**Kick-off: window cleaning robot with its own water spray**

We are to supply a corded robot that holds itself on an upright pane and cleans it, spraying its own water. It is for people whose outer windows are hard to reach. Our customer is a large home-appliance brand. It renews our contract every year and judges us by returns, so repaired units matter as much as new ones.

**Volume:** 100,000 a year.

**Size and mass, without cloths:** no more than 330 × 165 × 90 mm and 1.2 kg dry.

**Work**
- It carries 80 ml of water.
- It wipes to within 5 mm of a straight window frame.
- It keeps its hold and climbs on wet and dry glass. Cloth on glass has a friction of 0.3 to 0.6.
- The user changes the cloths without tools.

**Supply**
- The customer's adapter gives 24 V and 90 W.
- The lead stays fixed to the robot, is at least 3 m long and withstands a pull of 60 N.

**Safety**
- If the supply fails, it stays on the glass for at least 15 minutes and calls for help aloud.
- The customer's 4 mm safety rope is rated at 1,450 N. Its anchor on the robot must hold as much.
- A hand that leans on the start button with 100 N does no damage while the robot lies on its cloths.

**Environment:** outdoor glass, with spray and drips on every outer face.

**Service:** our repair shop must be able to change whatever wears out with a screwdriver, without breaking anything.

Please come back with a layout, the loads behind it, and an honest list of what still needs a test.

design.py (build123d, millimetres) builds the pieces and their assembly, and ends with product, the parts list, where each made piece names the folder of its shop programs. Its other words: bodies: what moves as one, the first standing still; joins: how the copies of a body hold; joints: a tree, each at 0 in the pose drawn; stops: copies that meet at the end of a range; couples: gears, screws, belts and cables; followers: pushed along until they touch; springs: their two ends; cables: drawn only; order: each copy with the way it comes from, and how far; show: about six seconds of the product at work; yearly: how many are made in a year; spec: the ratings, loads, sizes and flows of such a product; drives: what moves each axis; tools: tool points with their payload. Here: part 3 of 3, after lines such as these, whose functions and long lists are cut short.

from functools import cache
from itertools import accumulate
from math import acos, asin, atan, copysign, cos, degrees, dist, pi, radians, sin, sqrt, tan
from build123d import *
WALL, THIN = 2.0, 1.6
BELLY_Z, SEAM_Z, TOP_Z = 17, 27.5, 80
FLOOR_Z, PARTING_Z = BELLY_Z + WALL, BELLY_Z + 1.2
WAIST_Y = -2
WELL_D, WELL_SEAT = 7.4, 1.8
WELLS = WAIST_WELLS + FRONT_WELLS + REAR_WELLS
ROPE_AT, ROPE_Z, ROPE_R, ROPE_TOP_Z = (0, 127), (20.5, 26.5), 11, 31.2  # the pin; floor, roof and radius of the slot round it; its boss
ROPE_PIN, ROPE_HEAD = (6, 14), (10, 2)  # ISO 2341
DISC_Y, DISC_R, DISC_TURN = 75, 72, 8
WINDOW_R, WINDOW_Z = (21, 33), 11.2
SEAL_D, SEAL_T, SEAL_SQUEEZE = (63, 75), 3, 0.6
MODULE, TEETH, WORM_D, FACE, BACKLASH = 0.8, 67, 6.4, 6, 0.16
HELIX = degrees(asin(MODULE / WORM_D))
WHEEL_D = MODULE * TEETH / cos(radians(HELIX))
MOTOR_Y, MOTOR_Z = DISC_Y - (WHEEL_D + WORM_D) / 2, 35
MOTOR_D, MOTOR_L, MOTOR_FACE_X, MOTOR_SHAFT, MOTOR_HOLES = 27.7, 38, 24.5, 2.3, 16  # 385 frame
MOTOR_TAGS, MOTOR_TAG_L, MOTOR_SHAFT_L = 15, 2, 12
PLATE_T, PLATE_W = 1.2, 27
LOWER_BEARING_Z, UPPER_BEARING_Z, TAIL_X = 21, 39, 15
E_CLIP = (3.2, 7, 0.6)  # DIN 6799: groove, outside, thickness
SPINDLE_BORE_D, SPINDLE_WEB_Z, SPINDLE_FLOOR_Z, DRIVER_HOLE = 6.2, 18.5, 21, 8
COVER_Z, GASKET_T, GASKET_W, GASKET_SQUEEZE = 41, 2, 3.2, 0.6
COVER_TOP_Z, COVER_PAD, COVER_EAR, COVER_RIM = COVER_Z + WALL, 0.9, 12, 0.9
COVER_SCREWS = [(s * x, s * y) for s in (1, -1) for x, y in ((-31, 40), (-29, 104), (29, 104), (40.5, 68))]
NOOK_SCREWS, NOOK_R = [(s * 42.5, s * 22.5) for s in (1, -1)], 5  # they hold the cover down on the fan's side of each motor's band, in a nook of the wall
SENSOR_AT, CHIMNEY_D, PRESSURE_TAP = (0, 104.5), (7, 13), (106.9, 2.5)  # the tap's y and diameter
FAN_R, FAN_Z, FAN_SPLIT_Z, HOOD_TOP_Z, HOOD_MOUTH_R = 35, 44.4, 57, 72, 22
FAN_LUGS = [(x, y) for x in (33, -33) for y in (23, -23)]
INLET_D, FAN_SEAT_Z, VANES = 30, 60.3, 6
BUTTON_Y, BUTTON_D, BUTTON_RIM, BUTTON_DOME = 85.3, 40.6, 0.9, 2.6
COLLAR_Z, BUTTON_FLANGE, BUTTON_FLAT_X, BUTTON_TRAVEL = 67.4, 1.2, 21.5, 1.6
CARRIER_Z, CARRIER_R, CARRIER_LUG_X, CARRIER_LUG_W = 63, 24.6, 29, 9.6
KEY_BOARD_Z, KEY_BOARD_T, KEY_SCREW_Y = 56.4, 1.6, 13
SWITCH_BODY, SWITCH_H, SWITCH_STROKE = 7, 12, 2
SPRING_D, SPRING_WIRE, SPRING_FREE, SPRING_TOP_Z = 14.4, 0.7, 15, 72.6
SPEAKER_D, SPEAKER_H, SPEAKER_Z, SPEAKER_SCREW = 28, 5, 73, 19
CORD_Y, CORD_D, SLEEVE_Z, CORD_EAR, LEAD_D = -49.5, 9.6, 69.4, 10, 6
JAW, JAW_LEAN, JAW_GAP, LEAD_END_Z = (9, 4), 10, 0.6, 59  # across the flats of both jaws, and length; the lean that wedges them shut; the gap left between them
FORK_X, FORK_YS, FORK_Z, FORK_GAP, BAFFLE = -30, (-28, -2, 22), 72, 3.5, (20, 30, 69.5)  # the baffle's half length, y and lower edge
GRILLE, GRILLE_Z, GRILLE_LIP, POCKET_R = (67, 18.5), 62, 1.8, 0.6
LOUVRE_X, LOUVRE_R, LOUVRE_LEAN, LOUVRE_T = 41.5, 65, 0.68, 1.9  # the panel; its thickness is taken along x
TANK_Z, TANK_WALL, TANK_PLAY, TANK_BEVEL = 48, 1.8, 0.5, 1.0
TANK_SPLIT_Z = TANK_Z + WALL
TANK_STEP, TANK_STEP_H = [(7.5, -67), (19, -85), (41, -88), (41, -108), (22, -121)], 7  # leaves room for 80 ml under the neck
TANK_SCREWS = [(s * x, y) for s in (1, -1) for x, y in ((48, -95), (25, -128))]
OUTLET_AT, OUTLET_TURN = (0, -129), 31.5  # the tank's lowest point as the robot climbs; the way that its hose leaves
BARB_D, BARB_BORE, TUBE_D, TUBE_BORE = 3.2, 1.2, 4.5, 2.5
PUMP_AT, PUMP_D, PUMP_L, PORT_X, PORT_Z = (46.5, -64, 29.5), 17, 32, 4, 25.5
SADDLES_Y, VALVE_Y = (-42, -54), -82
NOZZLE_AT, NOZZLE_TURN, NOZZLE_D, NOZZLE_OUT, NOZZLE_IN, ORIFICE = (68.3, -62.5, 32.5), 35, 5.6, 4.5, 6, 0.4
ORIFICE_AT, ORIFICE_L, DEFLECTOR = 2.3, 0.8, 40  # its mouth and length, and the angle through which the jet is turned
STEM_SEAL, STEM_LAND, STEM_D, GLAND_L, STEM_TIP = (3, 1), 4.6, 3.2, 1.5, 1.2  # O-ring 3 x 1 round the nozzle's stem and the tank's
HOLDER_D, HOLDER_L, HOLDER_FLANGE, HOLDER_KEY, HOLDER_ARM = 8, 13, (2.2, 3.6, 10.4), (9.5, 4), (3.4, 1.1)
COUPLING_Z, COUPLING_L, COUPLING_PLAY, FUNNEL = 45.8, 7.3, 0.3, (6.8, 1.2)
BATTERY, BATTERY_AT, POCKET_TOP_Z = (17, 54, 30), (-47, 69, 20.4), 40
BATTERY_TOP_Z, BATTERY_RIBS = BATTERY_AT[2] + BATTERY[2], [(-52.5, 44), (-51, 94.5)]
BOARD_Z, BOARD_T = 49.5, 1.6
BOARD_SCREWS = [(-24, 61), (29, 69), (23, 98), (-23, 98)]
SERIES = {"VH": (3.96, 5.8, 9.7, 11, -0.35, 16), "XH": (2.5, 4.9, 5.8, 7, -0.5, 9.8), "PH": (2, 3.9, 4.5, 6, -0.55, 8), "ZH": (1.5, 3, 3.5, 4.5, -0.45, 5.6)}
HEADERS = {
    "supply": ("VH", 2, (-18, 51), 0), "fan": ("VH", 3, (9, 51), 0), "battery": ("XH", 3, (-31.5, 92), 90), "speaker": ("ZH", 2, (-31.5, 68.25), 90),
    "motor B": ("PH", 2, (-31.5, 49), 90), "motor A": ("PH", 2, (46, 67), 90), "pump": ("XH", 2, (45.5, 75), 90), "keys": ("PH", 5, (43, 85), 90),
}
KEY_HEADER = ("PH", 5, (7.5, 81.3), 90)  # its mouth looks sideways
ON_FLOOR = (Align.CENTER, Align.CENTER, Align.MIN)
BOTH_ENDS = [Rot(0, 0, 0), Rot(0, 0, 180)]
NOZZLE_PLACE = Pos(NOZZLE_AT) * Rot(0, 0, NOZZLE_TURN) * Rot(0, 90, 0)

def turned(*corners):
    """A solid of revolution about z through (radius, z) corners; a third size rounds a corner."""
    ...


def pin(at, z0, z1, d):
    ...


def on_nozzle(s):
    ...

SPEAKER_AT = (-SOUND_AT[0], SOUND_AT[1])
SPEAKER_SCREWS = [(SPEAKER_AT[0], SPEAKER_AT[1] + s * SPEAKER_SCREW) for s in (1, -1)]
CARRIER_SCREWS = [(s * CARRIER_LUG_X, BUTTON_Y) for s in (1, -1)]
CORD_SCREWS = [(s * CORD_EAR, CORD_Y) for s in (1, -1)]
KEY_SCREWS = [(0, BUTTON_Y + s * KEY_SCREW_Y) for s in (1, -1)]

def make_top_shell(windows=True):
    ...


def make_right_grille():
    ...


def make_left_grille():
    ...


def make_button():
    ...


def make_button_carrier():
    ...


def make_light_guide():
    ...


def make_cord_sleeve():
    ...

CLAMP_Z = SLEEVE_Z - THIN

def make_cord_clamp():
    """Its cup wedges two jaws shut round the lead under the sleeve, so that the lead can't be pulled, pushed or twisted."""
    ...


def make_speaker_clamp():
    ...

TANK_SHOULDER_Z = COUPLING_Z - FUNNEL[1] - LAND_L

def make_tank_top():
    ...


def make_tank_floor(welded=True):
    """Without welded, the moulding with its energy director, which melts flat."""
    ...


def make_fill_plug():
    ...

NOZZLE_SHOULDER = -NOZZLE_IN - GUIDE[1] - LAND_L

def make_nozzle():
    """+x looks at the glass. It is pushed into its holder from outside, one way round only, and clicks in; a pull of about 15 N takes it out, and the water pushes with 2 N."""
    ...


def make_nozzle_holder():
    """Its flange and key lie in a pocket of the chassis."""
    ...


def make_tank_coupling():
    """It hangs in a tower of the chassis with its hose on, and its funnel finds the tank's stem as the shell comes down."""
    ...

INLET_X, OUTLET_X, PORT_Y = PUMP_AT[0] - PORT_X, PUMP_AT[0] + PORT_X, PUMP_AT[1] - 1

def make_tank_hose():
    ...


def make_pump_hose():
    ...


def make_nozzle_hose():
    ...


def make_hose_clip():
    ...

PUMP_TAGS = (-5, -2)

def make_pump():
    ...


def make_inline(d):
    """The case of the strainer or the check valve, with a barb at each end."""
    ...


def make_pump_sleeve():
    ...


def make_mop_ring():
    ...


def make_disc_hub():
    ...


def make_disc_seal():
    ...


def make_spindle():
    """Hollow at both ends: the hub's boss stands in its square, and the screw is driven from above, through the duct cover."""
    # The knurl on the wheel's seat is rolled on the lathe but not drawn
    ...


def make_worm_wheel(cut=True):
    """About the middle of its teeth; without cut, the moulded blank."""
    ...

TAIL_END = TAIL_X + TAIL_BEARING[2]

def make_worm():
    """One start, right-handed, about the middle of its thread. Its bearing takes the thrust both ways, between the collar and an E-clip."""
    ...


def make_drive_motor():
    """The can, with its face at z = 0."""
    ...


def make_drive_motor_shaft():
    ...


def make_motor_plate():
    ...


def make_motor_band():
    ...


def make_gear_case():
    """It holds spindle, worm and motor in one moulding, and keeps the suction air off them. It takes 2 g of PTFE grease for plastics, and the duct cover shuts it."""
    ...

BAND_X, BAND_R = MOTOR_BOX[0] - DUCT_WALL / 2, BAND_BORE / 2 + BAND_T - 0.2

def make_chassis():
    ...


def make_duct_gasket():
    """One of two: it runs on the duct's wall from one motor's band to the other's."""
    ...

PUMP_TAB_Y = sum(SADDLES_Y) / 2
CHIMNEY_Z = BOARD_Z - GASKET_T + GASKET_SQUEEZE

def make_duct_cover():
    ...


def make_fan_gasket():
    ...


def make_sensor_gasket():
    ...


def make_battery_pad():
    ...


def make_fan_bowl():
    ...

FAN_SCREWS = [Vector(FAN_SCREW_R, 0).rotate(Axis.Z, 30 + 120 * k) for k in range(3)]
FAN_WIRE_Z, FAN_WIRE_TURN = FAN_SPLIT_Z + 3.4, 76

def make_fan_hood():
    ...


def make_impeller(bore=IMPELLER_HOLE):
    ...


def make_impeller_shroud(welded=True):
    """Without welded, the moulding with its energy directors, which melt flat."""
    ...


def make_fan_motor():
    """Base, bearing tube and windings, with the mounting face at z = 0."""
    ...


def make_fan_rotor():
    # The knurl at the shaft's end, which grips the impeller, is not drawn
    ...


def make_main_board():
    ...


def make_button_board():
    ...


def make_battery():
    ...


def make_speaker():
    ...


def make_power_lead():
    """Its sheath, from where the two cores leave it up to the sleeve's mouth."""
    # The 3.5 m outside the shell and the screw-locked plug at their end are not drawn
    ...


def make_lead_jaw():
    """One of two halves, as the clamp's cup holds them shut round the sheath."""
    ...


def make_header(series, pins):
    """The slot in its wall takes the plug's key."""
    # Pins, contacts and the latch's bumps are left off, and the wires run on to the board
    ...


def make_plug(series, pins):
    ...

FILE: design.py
def make_switch():
    with BuildPart() as switch:
        Box(SWITCH_BODY, SWITCH_BODY, SWITCH_BODY, align=ON_FLOOR)
        add(pin((0, 0), 1.6, SWITCH_BODY, 3.6), mode=Mode.SUBTRACT)
    return switch.part


def make_switch_plunger():
    with BuildPart() as plunger:
        add(pin((0, 0), 1.6 + SWITCH_STROKE, SWITCH_H, 3.5))
    return plunger.part


SPRING_L = SPRING_TOP_Z - CARRIER_Z - THIN


def make_button_spring():
    with BuildPart() as spring:
        add(pin((0, 0), 0, SPRING_L, SPRING_D) - pin((0, 0), 0, SPRING_L, SPRING_D - 2 * SPRING_WIRE))
    return spring.part


def make_race(bore, outside, width, shield=None):
    """shield: the diameter to which an outer ring's shields lie back from its faces."""
    with BuildPart() as race:
        Cylinder(outside / 2, width, align=ON_FLOOR)
        Cylinder(bore / 2, width, align=ON_FLOOR, mode=Mode.SUBTRACT)
        if shield:
            add([pin((0, 0), z, z + 0.3, shield) for z in (0, width - 0.3)], mode=Mode.SUBTRACT)
    return race.part


def make_screw(d, length, head, high, point):
    """Pan head with a cross recess."""
    with BuildPart() as screw:
        add(turned((0, -length), (d / 2 - point[0], -length), (d / 2, point[1] - length), (d / 2, 0), (head / 2, 0), (head / 2, high * 0.55), (head * 0.32, high), (0, high)))
        with Locations((0, 0, high)):
            with PolarLocations(0, 2, 0, 180):
                Box(head * 0.5, head * 0.12, high, mode=Mode.SUBTRACT)
    return screw.part


def make_rope_pin():
    with BuildPart() as clevis:
        add([pin((0, 0), -ROPE_PIN[1], 0, ROPE_PIN[0]), pin((0, 0), 0, ROPE_HEAD[1], ROPE_HEAD[0])])
        chamfer([clevis.edges().filter_by(GeomType.CIRCLE).sort_by(Axis.Z)[k] for k in (0, -1)], 0.5)
    return clevis.part

def make_e_clip():
    groove, outside, t = E_CLIP
    with BuildPart() as clip:
        with BuildSketch():
            Circle(outside / 2)
            Circle(groove / 2, mode=Mode.SUBTRACT)
            Rectangle(outside, groove - 0.4, align=(Align.MIN, Align.CENTER), mode=Mode.SUBTRACT)
        extrude(amount=t)
    return clip.part


def make_stem_seal():
    with BuildPart() as seal:
        Torus(sum(STEM_SEAL) / 2, STEM_SEAL[1] / 2)
    return seal.part


# ---------------------------------------------------------------- the product
def copies(name, count):
    return [f"{name}-{k + 1}" for k in range(count)]


def made(folder, material, finish, **more):
    return {"folder": folder, "material": material, "finish": finish, **more}


def bought(name, finish, material, grams, **more):
    return {"bought": name, "finish": finish, "material": material, "grams": grams, **more}


def tapped(d, pitch, places, depth):
    return [{"male": False, "d": d, "pitch": pitch, "from": [x, y, 0], "to": [x, y, depth]} for x, y, *_ in places]


def header_place(series, pins, first, turn):
    pitch, off = SERIES[series][0], SERIES[series][4]
    return Pos(*first, BOARD_TOP_Z) * Rot(0, 0, turn) * Pos((pins - 1) * pitch / 2, off)


def plugged(series, pins, place):
    """The wires' last stretch: through plug and header, where contact and pin carry on to the board."""
    pitch, top = SERIES[series][0], SERIES[series][5]
    return [[(place * Pos((k - (pins - 1) / 2) * pitch, 0, z)).position for z in (top, 0)] for k in range(pins)]


def tags(places, heading):
    """The wires' last stretch at solder tags, which they leave along heading."""
    return [[Vector(at) + Vector(heading) * 0.5, Vector(at)] for at in places]


def harness(colours, d, starts, way, ends):
    """Wires that lie side by side along way."""
    middle = [sum((start[0] for start in starts), Vector()) / len(starts), *map(Vector, way), sum((end[0] for end in ends), Vector()) / len(ends)]
    headings = [((b - p).normalized() + (p - a).normalized()).normalized() for a, p, b in zip(middle, middle[1:], middle[2:])]
    sides = [heading.cross(Vector(Z)).normalized() for heading in headings]
    hand = -1 if way and sides[-1].dot(ends[-1][0] - ends[0][0]) < 0 else 1
    if way and hand * sides[0].dot(starts[-1][0] - starts[0][0]) < 0:
        starts = starts[::-1]
    wires = []
    for k, (colour, start, end) in enumerate(zip(colours, starts, ends)):
        aside = hand * (k - (len(colours) - 1) / 2) * (d + 0.1)
        through = [(p, start[0] - start[1]) for p in start[::-1]] + [(p + side * aside, heading) for p, side, heading in zip(middle[1:], sides, headings)] + [(p, end[1] - end[0]) for p in end]
        wires.append({"d": d, "finish": f"{colour} plastic", "through": [["body", list(p), list(heading.normalized())] for p, heading in through]})
    return wires


def to_board(name, colours, d, starts, *way):
    return harness(colours, d, starts, way, plugged(*HEADERS[name][:2], header_place(*HEADERS[name])))


def motor_tags(s):
    return tags([(s * (MOTOR_FACE_X + MOTOR_L + MOTOR_TAG_L / 2), s * MOTOR_Y + side * MOTOR_TAGS / 2, MOTOR_Z + 1.4) for side in (1, -1)], Z)


def from_fan(r, z, aside=0):
    return Vector(r, aside, z).rotate(Axis.Z, FAN_WIRE_TURN)


def put(names, way=(0, 0, 1), travel=60, **more):
    return {"put": [names] if isinstance(names, str) else names, "from": list(way), "travel": travel, **more}


def drive_steps(n, s):
    """Drive n, whose motor lies on the side s of the body."""
    inboard = (-s, 0, 0)
    return [
        {"group": f"motor {n}", "steps": [
            {"put": [f"Drive motor-{n}", f"Drive motor shaft-{n}"]}, put(f"Motor band-{n}", inboard), put(f"Motor plate-{n}", inboard),
            put([f"Motor screw-{2 * n - 1}", f"Motor screw-{2 * n}"], inboard), put(f"Worm-{n}", inboard), put([f"Worm bearing-{n}", f"Worm bearing race-{n}"], inboard),
            put(f"Worm clip-{n}", (0, -s, 0))]},
        {"group": f"spindle {n}", "steps": [{"put": [f"Spindle-{n}"]}, put(f"Worm wheel-{n}", DOWN), put([f"Bearing-{n + 2}", f"Bearing race-{n + 2}"])]},
        # The gears are greased once they are in their case
        {"group": f"gearbox {n}", "steps": [
            {"put": [f"Gear case-{n}"]}, put([f"Bearing-{n}", f"Bearing race-{n}"]), put(f"@motor {n}"),
            put(f"@spindle {n}", lead=pi * WHEEL_D / tan(radians(HELIX)), at=[0, s * DISC_Y, 0])]},
        put(f"@gearbox {n}"),
        put(f"Disc hub-{n}", DOWN), put(f"Hub screw-{n}"),
    ]


DOWN, BACK, X, Y, Z = (0, 0, -1), (0, -1, 0), (1, 0, 0), (0, 1, 0), (0, 0, 1)
NOZZLE_WAY = tuple(on_nozzle(1) - on_nozzle(0))
WHITE, INNER = "#f1f2f3 plastic", "#dcdcde plastic"
TANK_TINT = "#829dc4 clear plastic"
DRIVE_MOTOR = "brushed DC motor, 385 frame with rare-earth magnets, 24 V 1 A 17 W 4700 rpm 35 mN m"
FAN_MOTOR = "brushless outrunner motor 24 V 60 W 25000 rpm, 6 poles, stator 22 x 8, two ball bearings, knurled shaft with stop collar, base with three M2"
SWITCH, HOSE = "momentary push switch 7 x 7 x 12, stroke 2, closes at 0.5, 30 V 0.1 A", "silicone tube 2.5 x 4.5, cut to length"
PAIR = ("red", "black")
BOARD_TOP_Z = BOARD_Z + BOARD_T
KEY_PLACE = Plane((KEY_HEADER[2][0] + 0.25, KEY_HEADER[2][1] + 4, KEY_BOARD_Z + KEY_BOARD_T + SERIES["PH"][2] / 2), x_dir=Y, z_dir=X).location
JACKS = {"Supply": ("VH", 2), "Fan": ("VH", 3), "Three-way": ("XH", 3), "Two-way": ("PH", 2), "Pump": ("XH", 2), "Speaker": ("ZH", 2), "Key": ("PH", 5)}
JACK_PLACES = {kind: [header_place(*header) for header in HEADERS.values() if header[:2] == JACKS[kind]] for kind in JACKS}
BOARD_HEADERS, BOARD_PLUGS = ([name for kind in JACKS for name in copies(f"{kind} {part}", len(JACK_PLACES[kind]))] for part in ("header", "plug"))
LONG_SCREWS = [Pos(x, y, z - WELL_SEAT) * Rot(180, 0, 0) for x, y, z in WELLS] + [Pos(*at, COVER_TOP_Z) for at in COVER_SCREWS + NOOK_SCREWS]
SMALL_SCREWS = [
    Pos(*at, z) * Rot(180, 0, 0) for places, z in ((TANK_SCREWS, TANK_Z - WALL), (CARRIER_SCREWS, CARRIER_Z), (KEY_SCREWS, KEY_BOARD_Z), (SPEAKER_SCREWS, SPEAKER_Z - SPEAKER_H - THIN)) for at in places
] + [Pos(*at, BOARD_TOP_Z) for at in BOARD_SCREWS]
SMALL = copies("Small screw", len(SMALL_SCREWS))
LONG = copies("Case screw", len(LONG_SCREWS))

if __name__ == "__main__":
    discs = [Pos(0, s * DISC_Y) * Rot(0, 0, DISC_TURN) for s in (1, -1)]
    motors = [end * Plane((MOTOR_FACE_X, MOTOR_Y, MOTOR_Z), x_dir=(0, 1, 0), z_dir=(-1, 0, 0)).location for end in BOTH_ENDS]
    bearings = [Pos(0, s * DISC_Y, z) for z in (LOWER_BEARING_Z, UPPER_BEARING_Z) for s in (1, -1)]
    ring, hub, seal, spindle, wheel, worm = make_mop_ring(), make_disc_hub(), make_disc_seal(), make_spindle(), make_worm_wheel(), make_worm()
    motor, shaft, plate, motor_band, gasket = make_drive_motor(), make_drive_motor_shaft(), make_motor_plate(), make_motor_band(), make_duct_gasket()
    outer, inner, tail_outer, tail_inner = make_race(15, 21, 5, 18), make_race(12, 14.9, 5), make_race(5.7, 9, 4, 7.6), make_race(4, 5.6, 4)
    case_screw, long_screw = (make_screw(2.9, length, 5.5, 2.4, (1.15, 2.3)) for length in (9.5, 13))
    small_screw, cord_screw = (make_screw(2.2, length, 4.2, 1.8, (0.9, 1.8)) for length in (6.5, 9.5))
    motor_screw, fan_motor_screw = make_screw(2.5, 4, 5, 2.1, (0.3, 0.3)), make_screw(2, 4, 4, 1.6, (0.25, 0.25))
    e_clip, hose_clip, pump_hose, stem_seal, gear_case, along_y = make_e_clip(), make_hose_clip(), make_pump_hose(), make_stem_seal(), make_gear_case(), Rot(-90, 0, 0)
    clips = [Pos(*OUTLET_AT, COUPLING_Z - COUPLING_L - 3.3) * Rot(0, 0, OUTLET_TURN + 160), NOZZLE_PLACE * Pos(0, 0, -NOZZLE_IN - HOLDER_L - 3.3)]
    assembly = Compound(children=[
        make_chassis(),  # Chassis-1
        make_top_shell(),  # Top shell-1
        make_right_grille(),  # Right grille-1
        make_left_grille(),  # Left grille-1
        Pos(0, BUTTON_Y) * make_button(),  # Button-1
        Pos(0, BUTTON_Y) * make_button_carrier(),  # Button carrier-1
        Pos(0, BUTTON_Y, CARRIER_Z + THIN) * make_button_spring(),  # Button spring-1
        Pos(0, 0, KEY_BOARD_Z) * make_button_board(),  # Button board-1
        Pos(0, BUTTON_Y, KEY_BOARD_Z + KEY_BOARD_T) * make_switch(),  # Switch-1
        Pos(0, BUTTON_Y, KEY_BOARD_Z + KEY_BOARD_T) * make_switch_plunger(),  # Switch plunger-1
        make_light_guide(),  # Light guide-1
        Pos(*SPEAKER_AT, SPEAKER_Z) * make_speaker(),  # Speaker-1
        Pos(*SPEAKER_AT, SPEAKER_Z - SPEAKER_H) * make_speaker_clamp(),  # Speaker clamp-1
        Pos(0, CORD_Y) * make_cord_sleeve(),  # Cord sleeve-1
        Pos(0, CORD_Y) * make_power_lead(),  # Power lead-1
        *[Pos(0, CORD_Y, CLAMP_Z) * end * make_lead_jaw() for end in BOTH_ENDS],  # Lead jaw
        Pos(0, CORD_Y) * make_cord_clamp(),  # Cord clamp-1
        make_tank_top(),  # Tank top-1
        make_tank_floor(),  # Tank floor-1
        make_fill_plug(),  # Fill plug-1
        NOZZLE_PLACE * make_nozzle(),  # Nozzle-1
        NOZZLE_PLACE * Pos(0, 0, -NOZZLE_IN) * make_nozzle_holder(),  # Nozzle holder-1
        NOZZLE_PLACE * Pos(0, 0, NOZZLE_SHOULDER - GLAND_L / 2) * stem_seal,  # Nozzle seal-1
        Pos(*OUTLET_AT, TANK_SHOULDER_Z - GLAND_L / 2) * stem_seal,  # Tank seal-1
        Pos(OUTLET_AT) * make_tank_coupling(),  # Tank coupling-1
        Pos(PUMP_AT) * along_y * make_pump(),  # Pump-1
        Pos(PUMP_AT[0], PUMP_TAB_Y, PUMP_AT[2]) * along_y * make_pump_sleeve(),  # Pump sleeve-1
        Pos(OUTLET_X, VALVE_Y, PORT_Z) * along_y * make_inline(6.8),  # Check valve-1
        Pos(INLET_X, VALVE_Y, PORT_Z) * along_y * make_inline(8),  # Strainer-1
        make_tank_hose(),  # Tank hose-1
        *[Pos(x, 0) * pump_hose for x in (INLET_X, OUTLET_X)],  # Pump hose
        make_nozzle_hose(),  # Nozzle hose-1
        *[place * hose_clip for place in clips],  # Hose clip
        *[place * ring for place in discs],  # Mop ring
        *[place * hub for place in discs],  # Disc hub
        *[place * spindle for place in discs],  # Spindle
        *[place * Pos(0, 0, SPINDLE_FLOOR_Z) * long_screw for place in discs],  # Hub screw
        *[Pos(0, s * DISC_Y, BELLY_Z - SEAL_T) * seal for s in (1, -1)],  # Disc seal
        *[end * gear_case for end in BOTH_ENDS],  # Gear case
        *[place * outer for place in bearings],  # Bearing
        *[place * inner for place in bearings],  # Bearing race
        *[end * Pos(0, DISC_Y, MOTOR_Z) * Rot(0, 0, -90) * wheel for end in BOTH_ENDS],  # Worm wheel
        *[place * Pos(0, 0, MOTOR_FACE_X) * worm for place in motors],  # Worm
        *[place * Pos(0, 0, MOTOR_FACE_X + TAIL_X) * tail_outer for place in motors],  # Worm bearing
        *[place * Pos(0, 0, MOTOR_FACE_X + TAIL_X) * tail_inner for place in motors],  # Worm bearing race
        *[place * Pos(0, 0, MOTOR_FACE_X + TAIL_END) * e_clip for place in motors],  # Worm clip
        *[place * motor for place in motors],  # Drive motor
        *[place * shaft for place in motors],  # Drive motor shaft
        *[place * plate for place in motors],  # Motor plate
        *[place * Pos(0, 0, MOTOR_FACE_X - BAND_X) * motor_band for place in motors],  # Motor band
        *[place * Pos(s * MOTOR_HOLES / 2, 0, PLATE_T) * motor_screw for place in motors for s in (1, -1)],  # Motor screw
        *[end * Pos(0, 0, COVER_Z - GASKET_T) * gasket for end in BOTH_ENDS],  # Duct gasket
        make_duct_cover(),  # Duct cover-1
        Pos(0, 0, COVER_TOP_Z) * make_fan_gasket(),  # Fan gasket-1
        make_fan_bowl(),  # Fan bowl-1
        make_fan_hood(),  # Fan hood-1
        make_impeller(),  # Impeller-1
        make_impeller_shroud(),  # Impeller shroud-1
        Pos(0, 0, FAN_SEAT_Z) * make_fan_motor(),  # Fan motor-1
        Pos(0, 0, FAN_SEAT_Z) * make_fan_rotor(),  # Fan rotor-1
        *[Pos(at.X, at.Y, FAN_SEAT_Z - 1.8) * Rot(180, 0, 0) * fan_motor_screw for at in FAN_SCREWS],  # Fan motor screw
        *[Pos(*at, FAN_SPLIT_Z + WALL) * long_screw for at in FAN_LUGS],  # Fan screw
        Pos(BATTERY_AT) * make_battery(),  # Battery-1
        Pos(*BATTERY_AT[:2], FLOOR_Z) * Pos(2.5, 0) * make_battery_pad(),  # Battery pad-1
        Pos(*SENSOR_AT, CHIMNEY_Z - GASKET_SQUEEZE) * make_sensor_gasket(),  # Sensor gasket-1
        Pos(0, 0, BOARD_Z) * make_main_board(),  # Main board-1
        *[place * make_header("VH", 2) for place in JACK_PLACES["Supply"]],  # Supply header
        *[place * make_plug("VH", 2) for place in JACK_PLACES["Supply"]],  # Supply plug
        *[place * make_header("VH", 3) for place in JACK_PLACES["Fan"]],  # Fan header
        *[place * make_plug("VH", 3) for place in JACK_PLACES["Fan"]],  # Fan plug
        *[place * make_header("XH", 3) for place in JACK_PLACES["Three-way"]],  # Three-way header
        *[place * make_plug("XH", 3) for place in JACK_PLACES["Three-way"]],  # Three-way plug
        *[place * make_header("PH", 2) for place in JACK_PLACES["Two-way"]],  # Two-way header
        *[place * make_plug("PH", 2) for place in JACK_PLACES["Two-way"]],  # Two-way plug
        *[place * make_header("XH", 2) for place in JACK_PLACES["Pump"]],  # Pump header
        *[place * make_plug("XH", 2) for place in JACK_PLACES["Pump"]],  # Pump plug
        *[place * make_header("ZH", 2) for place in JACK_PLACES["Speaker"]],  # Speaker header
        *[place * make_plug("ZH", 2) for place in JACK_PLACES["Speaker"]],  # Speaker plug
        *[place * make_header("PH", 5) for place in JACK_PLACES["Key"]],  # Key header
        *[place * make_plug("PH", 5) for place in JACK_PLACES["Key"] + [KEY_PLACE]],  # Key plug
        KEY_PLACE * make_header("PH", 5),  # Side header-1
        Pos(*ROPE_AT, ROPE_TOP_Z) * make_rope_pin(),  # Rope pin-1
        *[place * case_screw for place in LONG_SCREWS],  # Case screw
        *[place * small_screw for place in SMALL_SCREWS],  # Small screw
        *[Pos(*at, CLAMP_Z - THIN) * Rot(180, 0, 0) * cord_screw for at in CORD_SCREWS],  # Cord screw
    ])

product = {
    "name": "Window cleaning robot",
    "yearly": 100000,
    "pieces": {
        "Chassis": made("chassis", "ABS", WHITE),
        "Top shell": made("top_shell", "ABS", WHITE),
        "Right grille": made("right_grille", "ABS", "#c6c9ce plastic"),
        "Left grille": made("left_grille", "ABS", "#c6c9ce plastic"),
        "Button": made("button", "ABS", WHITE),
        "Button carrier": made("button_carrier", "PC", "clear"),
        "Button spring": made("button_spring", "stainless steel 304", "stainless steel"),
        "Button board": made("button_board", "FR4", "green plastic"),
        "Light guide": made("light_guide", "PC", "#19c3f0 plastic"),
        "Speaker clamp": made("speaker_clamp", "PC", "clear"),
        "Cord sleeve": made("cord_sleeve", "ABS", "#9a9da1 plastic"),
        "Cord clamp": made("cord_clamp", "ABS", INNER),
        "Lead jaw": made("lead_jaw", "acetal (POM)", INNER),
        "Tank top": made("tank_top", "ABS", TANK_TINT),  # the clear grade
        "Tank floor": made("tank_floor", "ABS", TANK_TINT, set=True),  # its energy director melts flat in the weld
        "Fill plug": made("fill_plug", "silicone", "#f1f2f3 rubber"),
        "Nozzle": made("nozzle", "acetal (POM)", "#3f86cf plastic"),
        "Nozzle holder": made("nozzle_holder", "acetal (POM)", INNER),
        "Tank coupling": made("tank_coupling", "acetal (POM)", INNER),
        "Pump sleeve": made("pump_sleeve", "silicone", "grey rubber"),
        "Mop ring": made("mop_ring", "ABS", "#e6e7e8 plastic"),
        "Disc hub": made("disc_hub", "PC-ABS", "#e6e7e8 plastic"),
        "Spindle": made("spindle", "stainless steel 303", "stainless steel"),
        "Disc seal": made("disc_seal", "felt", "dark grey felt"),
        "Gear case": made("gear_case", "PC-ABS", "dark grey plastic"),
        "Worm wheel": made("worm_wheel", "acetal (POM)", "#f4f0e2 plastic"),
        "Worm": made("worm", "brass C360", "brass"),
        "Motor plate": made("motor_plate", "galvanised steel DX51D", "zinc steel"),
        "Motor band": made("motor_band", "silicone", "grey rubber"),
        "Duct gasket": made("duct_gasket", "foam", "black foam"),
        "Duct cover": made("duct_cover", "ABS", INNER),
        "Fan gasket": made("fan_gasket", "foam", "black foam"),
        "Fan bowl": made("fan_bowl", "ABS", INNER),
        "Fan hood": made("fan_hood", "ABS", INNER),
        "Impeller": made("impeller", "PA6-GF30", "black plastic"),
        "Impeller shroud": made("impeller_shroud", "PA6-GF30", "black plastic", set=True),  # its energy directors melt flat in the weld
        "Battery pad": made("battery_pad", "foam", "black foam"),
        "Sensor gasket": made("sensor_gasket", "foam", "black foam"),
        "Main board": made("main_board", "FR4", "green plastic"),
        "Drive motor": bought(DRIVE_MOTOR, "zinc steel", "steel", 78, threads=tapped(2.5, 0.45, [(s * MOTOR_HOLES / 2, 0) for s in (1, -1)], -4)),
        "Drive motor shaft": bought(DRIVE_MOTOR, "steel", "steel", 1.7),
        "Fan motor": bought(FAN_MOTOR, "dark grey paint", "aluminium", 24, threads=tapped(2, 0.4, FAN_SCREWS, 2.6)),
        "Fan rotor": bought(FAN_MOTOR, "chrome", "steel", 18),
        "Pump": bought("micro diaphragm water pump 24 V 2 W, 17 x 32", "black plastic", "PA6", 20),
        "Strainer": bought("inline strainer 100 mesh, barbs for 2.5 tube", "white plastic", "PP", 0.6),
        "Hose clip": bought("spring band hose clip 4.5, stainless", "stainless steel", "stainless steel 304", 0.15),
        "Check valve": bought("duckbill anti-drip check valve, barbs for 2.5 tube", "white plastic", "PP", 0.5),
        "Tank hose": bought(HOSE, "clear", "silicone", 1.1, tube=TUBE_D),
        "Pump hose": bought(HOSE, "clear", "silicone", 0.2, tube=TUBE_D),
        "Nozzle hose": bought(HOSE, "clear", "silicone", 0.8, tube=TUBE_D),
        "Battery": bought("lithium-ion battery pack, 4 cells, 14.8 V 650 mAh 5C with protection board and thermistor", "#1f5fd0 plastic", "lithium-ion cells", 58),
        "Speaker": bought("speaker 28 mm 8 ohm 1 W", "black plastic", "steel", 6),
        "Power lead": bought("DC power cord 24 V 5 A with screw-locked plug, 2 x 1 mm2, 6 mm TPE sheath, 3.5 m", "#3a3c40 rubber", "TPE", 1),  # grams: the length drawn
        "Switch": bought(SWITCH, "black plastic", "PA6", 0.5),
        "Switch plunger": bought(SWITCH, "black plastic", "PA6", 0.1),
        **{f"{kind} {part}": bought(f"JST {series} {pins}-way {name}", "#f4f0e2 plastic", "PA6", round(0.02 * pins * SERIES[series][0] ** 2, 2))
           for kind, (series, pins) in JACKS.items() for part, name in (("header", "shrouded header"), ("plug", "crimp housing"))},
        "Side header": bought("JST PH 5-way side-entry header", "#f4f0e2 plastic", "PA6", 0.4),
        "Bearing": {"bought": "BEARING 6801", "finish": "stainless steel"},  # stainless, with two rubber seals (2RS), which shut the gear case round the spindle
        "Bearing race": {"bought": "BEARING 6801", "finish": "stainless steel"},
        "Worm bearing": {"bought": "BEARING 684"},
        "Worm bearing race": {"bought": "BEARING 684"},
        "Worm clip": {"bought": "DIN6799 3.2"},
        "Nozzle seal": {"bought": "ORING 3x1"},
        "Tank seal": {"bought": "ORING 3x1"},
        "Rope pin": bought("clevis pin ISO 2341 A 6 x 14", "zinc steel", "steel", 4.3),
        "Case screw": {"bought": "TAPPING 2.9x9.5"},
        "Hub screw": {"bought": "TAPPING 2.9x13", "finish": "blackened steel"},  # the square carries the torque, and the screw holds the hub on it and locks itself in the thread that it forms
        "Fan screw": {"bought": "TAPPING 2.9x13"},
        "Small screw": {"bought": "TAPPING 2.2x6.5"},
        "Cord screw": {"bought": "TAPPING 2.2x9.5"},
        "Motor screw": {"bought": "ISO7045 M2.5x4"},  # with a locking patch on its thread, which is not drawn
        "Fan motor screw": {"bought": "ISO7045 M2x4"},  # with a locking patch too
    },
    "bodies": {
        "body": ["Chassis-1"],
        **{f"disc {end}": [f"{name}-{n}" for name in ("Mop ring", "Disc hub", "Spindle", "Hub screw", "Worm wheel", "Bearing race")] + [f"Bearing race-{n + 2}"] for n, end in ((1, "A"), (2, "B"))},
        **{f"worm {end}": [f"{name}-{n}" for name in ("Worm", "Drive motor shaft", "Worm bearing race", "Worm clip")] for n, end in ((1, "A"), (2, "B"))},
        "fan": ["Fan rotor-1", "Impeller-1", "Impeller shroud-1"],
        "button": ["Button-1"],
        "plunger": ["Switch plunger-1"],
    },
    # Bands, sleeve and hoses hold by being stretched on, and felt and foam by their own adhesive backing. The lead's jaws are shut in between cord clamp and sleeve
    "joins": [
        *[join for n in (1, 2) for join in (
            [f"Mop ring-{n}", f"Disc hub-{n}", "snap"], [f"Worm wheel-{n}", f"Spindle-{n}", "press"], [f"Worm-{n}", f"Drive motor shaft-{n}", "press"],
            [f"Bearing-{n}", f"Gear case-{n}", "press"], [f"Bearing-{n + 2}", "Duct cover-1", "press"], [f"Bearing race-{n}", f"Spindle-{n}", "press"],
            [f"Bearing race-{n + 2}", f"Spindle-{n}", "press"], [f"Worm bearing race-{n}", f"Worm-{n}", "press"], [f"Motor band-{n}", f"Drive motor-{n}", "press"],
            [f"Worm clip-{n}", f"Worm-{n}", "snap"], [f"Pump hose-{n}", "Pump-1", "press"], [f"Disc seal-{n}", "Chassis-1", "glue"], [f"Duct gasket-{n}", "Duct cover-1", "glue"])],
        ["Right grille-1", "Top shell-1", "snap"], ["Left grille-1", "Top shell-1", "snap"], ["Battery-1", "Chassis-1", "snap"],
        ["Tank top-1", "Tank floor-1", "weld"], ["Fill plug-1", "Tank top-1", "snap"], ["Switch-1", "Button board-1", "solder"],
        ["Impeller-1", "Impeller shroud-1", "weld"], ["Impeller-1", "Fan rotor-1", "press"], ["Nozzle-1", "Nozzle holder-1", "snap"],
        ["Pump sleeve-1", "Pump-1", "press"], ["Tank hose-1", "Tank coupling-1", "press"], ["Hose clip-1", "Tank hose-1", "clamp"],
        ["Tank hose-1", "Strainer-1", "press"], ["Pump hose-1", "Strainer-1", "press"], ["Pump hose-2", "Check valve-1", "press"],
        ["Nozzle hose-1", "Check valve-1", "press"], ["Nozzle hose-1", "Nozzle holder-1", "press"], ["Hose clip-2", "Nozzle hose-1", "clamp"],
        ["Fan gasket-1", "Duct cover-1", "glue"], ["Sensor gasket-1", "Main board-1", "glue"], ["Battery pad-1", "Chassis-1", "glue"],
        *[[header, "Main board-1", "solder"] for header in BOARD_HEADERS], *[[plug, header, "press"] for plug, header in zip(BOARD_PLUGS, BOARD_HEADERS)],
        ["Side header-1", "Button board-1", "solder"], ["Key plug-2", "Side header-1", "press"],
    ],
    "joints": [
        *[joint for end, s in (("A", 1), ("B", -1)) for joint in (
            {"name": f"disc {end}", "type": "hinge", "on": "body", "moves": f"disc {end}", "at": [0, s * DISC_Y, LOWER_BEARING_Z], "axis": [0, 0, 1]},
            {"name": f"worm {end}", "type": "hinge", "on": "body", "moves": f"worm {end}", "at": [0, s * MOTOR_Y, MOTOR_Z], "axis": [-s, 0, 0]})],
        {"name": "fan", "type": "hinge", "on": "body", "moves": "fan", "at": [0, 0, FAN_SEAT_Z], "axis": [0, 0, 1]},
        {"name": "button", "type": "slide", "on": "body", "moves": "button", "at": [0, BUTTON_Y, COLLAR_Z], "axis": [0, 0, -1], "range": [0, BUTTON_TRAVEL]},
        {"name": "switch", "type": "slide", "on": "body", "moves": "plunger", "at": [0, BUTTON_Y, CARRIER_Z], "axis": [0, 0, -1], "range": [0, SWITCH_STROKE]},
    ],
    "followers": [{"joint": "switch", "between": ["Switch plunger-1", "Button-1"], "toward": -1}],
    "stops": [{"joint": "button", "at": 0, "between": ["Button-1", "Top shell-1"]}, {"joint": "button", "at": BUTTON_TRAVEL, "between": ["Button-1", "Button carrier-1"]}],
    "couples": [{"follows": f"worm {end}", "drive": f"disc {end}", "ratio": TEETH, "between": [f"Worm-{n}", f"Worm wheel-{n}"]} for n, end in ((1, "A"), (2, "B"))],
    "springs": [{"copy": "Button spring-1", "from": ["body", [0, BUTTON_Y, CARRIER_Z + THIN]], "to": ["button", [0, BUTTON_Y, SPRING_TOP_Z]]}],
    # The worm's lead angle is 7.2 degrees and its greased mesh 52 to 59% efficient (friction 0.11 to 0.08): 35 mN m at 4700 rpm through 67:1 gives
    # 1.2 N m or more at 70 rpm, and the drivers' 1.5 A limit 2 N m. The mesh holds a resting disc with the motor shorted, and yields to a hand that twists it.
    # The controller sets the suction by the disc motors' current, so that a mop drags with about 1.1 N m: 2000 Pa at a friction of 0.6, 3800 Pa at 0.3.
    # The fan's blades run at 77 m/s, which gives 3800 Pa at 25000 rpm, and 2100 Pa on the battery's 17.5 V, for 21 minutes.
    "drives": [
        *[{"joint": f"disc {end}", "by": [f"Drive motor-{n}", f"Drive motor shaft-{n}"], "rated": 1.2, "peak": 2.0, "speed": 420} for n, end in ((1, "A"), (2, "B"))],
        {"joint": "fan", "by": ["Fan motor-1", "Fan rotor-1"], "rated": 0.019, "peak": 0.027, "speed": 150000},
    ],
    "tools": [{"on": "Tank floor-1", "at": [0, -105, TANK_SPLIT_Z + TANK_STEP_H], "payload_kg": 0.08}],
    # Rails: +24V, from the outside adapter (3.75 A) through the power lead, J1, the shunt of the current monitor U13 and a 5 A fuse, feeds the disc drivers, pump and charger.
    # BACKUP, from the 14.8 V battery (J3, with its thermistor) through a 3 A fuse and the controller's switch Q2, feeds the step-up converter U12.
    # VFAN, +24V through an ideal diode or on power loss 17.5 V from U12, feeds the fan driver (2.5 A, 3.6 A to start) and the regulators for +5V (0.5 A: amplifier)
    # and +3V3 (0.1 A: controller, gyro, duct pressure sensor, infrared receiver, lamp). The charger runs only while the robot rests.
    # The controller reads U13 and holds the sum under 3.75 A by the discs' duty, never by the fan's. At 3800 Pa: fan 2.5 A, logic and pump 0.2 A, and 1 A for the discs,
    # which take turns. At 2000 Pa: fan 1 A, and both discs at 1 A. A disc that stalls on a frame is chopped to 1.5 A at 8 V, and takes 0.5 A from the rail.
    # Fan: controller U4 (to 3.2 kHz; the motor runs at 1.25 kHz) and bridge Q4 to Q9 (40 V, 30 A), J2 (10 A), three wires. Motor A: U2, J6. Motor B: U3, J5. Pump: Q1, J7. Speaker: U9, J4. Button, lamp and receiver: J8, five wires.
    # The button makes the controller put both disc drivers to sleep and stop the pump; the fan runs on, so that the robot stays on the glass.
    "cables": [
        *to_board("fan", ("yellow", "blue", "white"), 1.4, tags([from_fan(15, FAN_SEAT_Z + 1.3, s * 1.5) for s in (-1, 0, 1)], from_fan(1, 0)),
                  from_fan(26, FAN_WIRE_Z), from_fan(37, FAN_WIRE_Z), (11, 40.5, 65), (12, 42.5, 72), (12.8, 47.5, 74)),
        *to_board("motor A", PAIR, 1.15, motor_tags(1), (62.5, 46, 51.5), (58, 50, 57.5), (59.5, 61, 63), (51, 66, 65.5)),
        *to_board("motor B", PAIR, 1.15, motor_tags(-1),
                  (-62, -44.5, 50), (-55, -42, 55), (-45.5, -34, 54), (-42.5, -23, 51), (-40.5, -8, 46), (-40.5, 10, 47), (-42.5, 24, 52), (-45, 37, 55.5), (-45, 47, 62), (-34, 49, 64)),
        *to_board("pump", PAIR, 1.15, tags([(PUMP_AT[0] + x, PUMP_AT[1] + PUMP_L + 2, PUMP_AT[2]) for x in PUMP_TAGS], Y),
                  (43, -23, 34), (43, -20.5, 43), (42, -12, 47), (40.5, 8, 46), (42, 23, 50), (41, 38, 55), (37, 58, 56), (33, 70, 61), (42, 74.5, 65)),
        *to_board("battery", ("red", "white", "black"), 1.4, tags([(BATTERY_AT[0], 91 + s * 1.6, BATTERY_TOP_Z) for s in (-1, 0, 1)], Z), (-46.5, 92.5, 62.5), (-37.5, 94, 68)),
        # These three leads go to the shell, and each has a loop that lets it be held 90 mm up while they are plugged in
        *to_board("supply", PAIR, 1.7, tags([(0, CORD_Y + s * 0.9, LEAD_END_Z) for s in (1, -1)], DOWN), (-5, -49.5, 52.5), (-14, -49, 54), (-22, -46, 63), (-28, -39, 72.5),
                  *[(FORK_X, y, FORK_Z + 3) for y in FORK_YS], (-28.5, 31, 74.5), (-21, 35.5, 73), (-9, 38.5, 70), (1, 40, 64), (3, 40.5, 54), (-5, 40.5, 47.5), (-17, 40, 47.5),
                  (-25, 39, 53.5), (-23, 39.5, 62.5), (-18.5, 42, 70.5), (-16.5, 47.5, 74)),
        *to_board("speaker", PAIR, 0.9, tags([(SPEAKER_AT[0] + 3.2 + s * 1.2, SPEAKER_AT[1] + 8.2 - s * 0.4, SPEAKER_Z - SPEAKER_H) for s in (1, -1)], DOWN),
                  (-38, 63, 61), (-46, 65, 55.5), (-52.5, 74, 54), (-50, 84, 54), (-42.5, 84, 54.5), (-39.5, 76, 55.5), (-45, 69, 58.5), (-52.5, 75, 58), (-50, 84.5, 58.5),
                  (-42.5, 84, 59.5), (-39.5, 76, 62), (-35, 70.5, 64)),
        *to_board("keys", ("red", "yellow", "green", "blue", "black"), 1, plugged(*KEY_HEADER[:2], KEY_PLACE),
                  (24, 89, 58.5), (27, 97, 57), (21, 106.5, 57), (9, 109, 57.5), (3, 115.5, 57.5), (10, 122, 57.5), (23, 119.5, 57), (32, 112, 56.5), (38.5, 104, 56.5),
                  (30.5, 97.5, 62.5), (36.5, 90.5, 67)),
    ],

    "order": [
        {"put": ["Chassis-1"]},
        put("Rope pin-1"), put(copies("Disc seal", 2), DOWN), put("Battery pad-1"),
        *drive_steps(1, 1), *drive_steps(2, -1),
        {"group": "spray", "steps": [
            {"put": ["Pump-1"]}, put("Pump sleeve-1", Y), put(copies("Pump hose", 2), BACK), put(["Strainer-1", "Check valve-1"], BACK),
            put("Tank hose-1", BACK), put("Hose clip-1"), put("Tank coupling-1"), put("Nozzle hose-1", BACK), put("Hose clip-2", NOZZLE_WAY), put("Nozzle holder-1", NOZZLE_WAY),
            put("Nozzle seal-1", NOZZLE_WAY)]},
        put("@spray"),
        {"group": "cover", "steps": [{"put": ["Duct cover-1"]}, put(copies("Duct gasket", 2), DOWN), put("Fan gasket-1")]},
        put("@cover"), put(LONG[len(WELLS):]), put("Battery-1"),
        {"group": "impeller", "steps": [{"put": ["Impeller-1"]}, put("Impeller shroud-1", DOWN)]},
        # The impeller is balanced to G6.3 on its own motor, before the bowl goes on
        {"group": "fan", "steps": [{"put": ["Fan hood-1"]}, put(["Fan motor-1", "Fan rotor-1"]), put(copies("Fan motor screw", 3), DOWN), put("@impeller", DOWN), put("Fan bowl-1", DOWN)]},
        put("@fan"), put(copies("Fan screw", 4)),
        {"group": "board", "steps": [{"put": ["Main board-1"]}, put(BOARD_HEADERS), put("Sensor gasket-1", DOWN)]},
        put("@board"), put(SMALL[10:]), put(BOARD_PLUGS),
        {"group": "tank", "steps": [{"put": ["Tank floor-1"]}, put("Tank top-1"), put("Fill plug-1"), put("Tank seal-1", DOWN)]},
        {"group": "keys", "steps": [{"put": ["Button board-1"]}, put(["Switch-1", "Switch plunger-1"]), put("Side header-1"), put("Key plug-2", X), put("Button carrier-1"), put(SMALL[6:8], DOWN)]},
        # The lead is threaded through shell, sleeve and clamp before its jaws are laid round it, and its contacts then go into their plug
        {"group": "lead", "steps": [{"put": ["Power lead-1"]}, put("Lead jaw-1", X), put("Lead jaw-2", (-1, 0, 0))]},
        {"group": "shell", "steps": [
            {"put": ["Top shell-1"]}, put("Right grille-1", X), put("Left grille-1", (-1, 0, 0)), put("@tank"), put(SMALL[:4], DOWN),
            put(["Button-1", "Light guide-1", "Speaker-1", "Cord sleeve-1"], DOWN), put("Button spring-1", DOWN), put("@keys", DOWN), put(SMALL[4:6], DOWN),
            put("@lead", DOWN), put(["Speaker clamp-1", "Cord clamp-1"], DOWN), put(SMALL[8:10] + copies("Cord screw", 2), DOWN)]},
        # The shell's three leads are plugged in while it is held up on their loops; as it comes down, the tank's stem enters its coupling
        put("@shell", travel=70), put(LONG[:len(WELLS)], DOWN), put(copies("Mop ring", 2), DOWN),
        put("Nozzle-1", NOZZLE_WAY),
    ],
    "show": [
        {"move": {"button": BUTTON_TRAVEL}, "seconds": 0.3}, {"move": {"button": 0}, "seconds": 0.3}, {"light": True, "seconds": 0.2},
        {"move": {"fan": 1440}, "seconds": 0.8, "steady": True},
        {"move": {"fan": 4320, "disc A": 360, "disc B": -40}, "seconds": 1.5, "steady": True},
        {"move": {"fan": 7200, "disc A": 400, "disc B": -400}, "seconds": 1.5, "steady": True},
        {"move": {"fan": 10080, "disc A": 760, "disc B": -440}, "seconds": 1.5, "steady": True},
    ],
    "spec": {
        "size": [145, 295, 80], "grams": 1000, "volts": 24, "watts": 90,
        "loads": [{"joint": "disc A", "newton_metres": 2}, {"joint": "disc B", "newton_metres": 2}, {"on": "Button-1", "newtons": 100, "way": [0, 0, -1]},
                  {"on": "Rope pin-1", "newtons": 1450, "way": [0, 1, 0], "at": [*ROPE_AT, sum(ROPE_Z) / 2]}],
        "flows": [
            {"of": "water", "bar": 1, "in": [*OUTLET_AT, TANK_Z + 1], "out": list(on_nozzle(ORIFICE_AT - 2)), "bore": 1},
            *[{"of": "air", "bar": 0.038, "in": [27, s * DISC_Y + 11, WINDOW_Z + 3], "out": [s * (LOUVRE_X - 3), WAIST_Y, GRILLE_Z], "bore": 2} for s in (1, -1)]],
    },
}
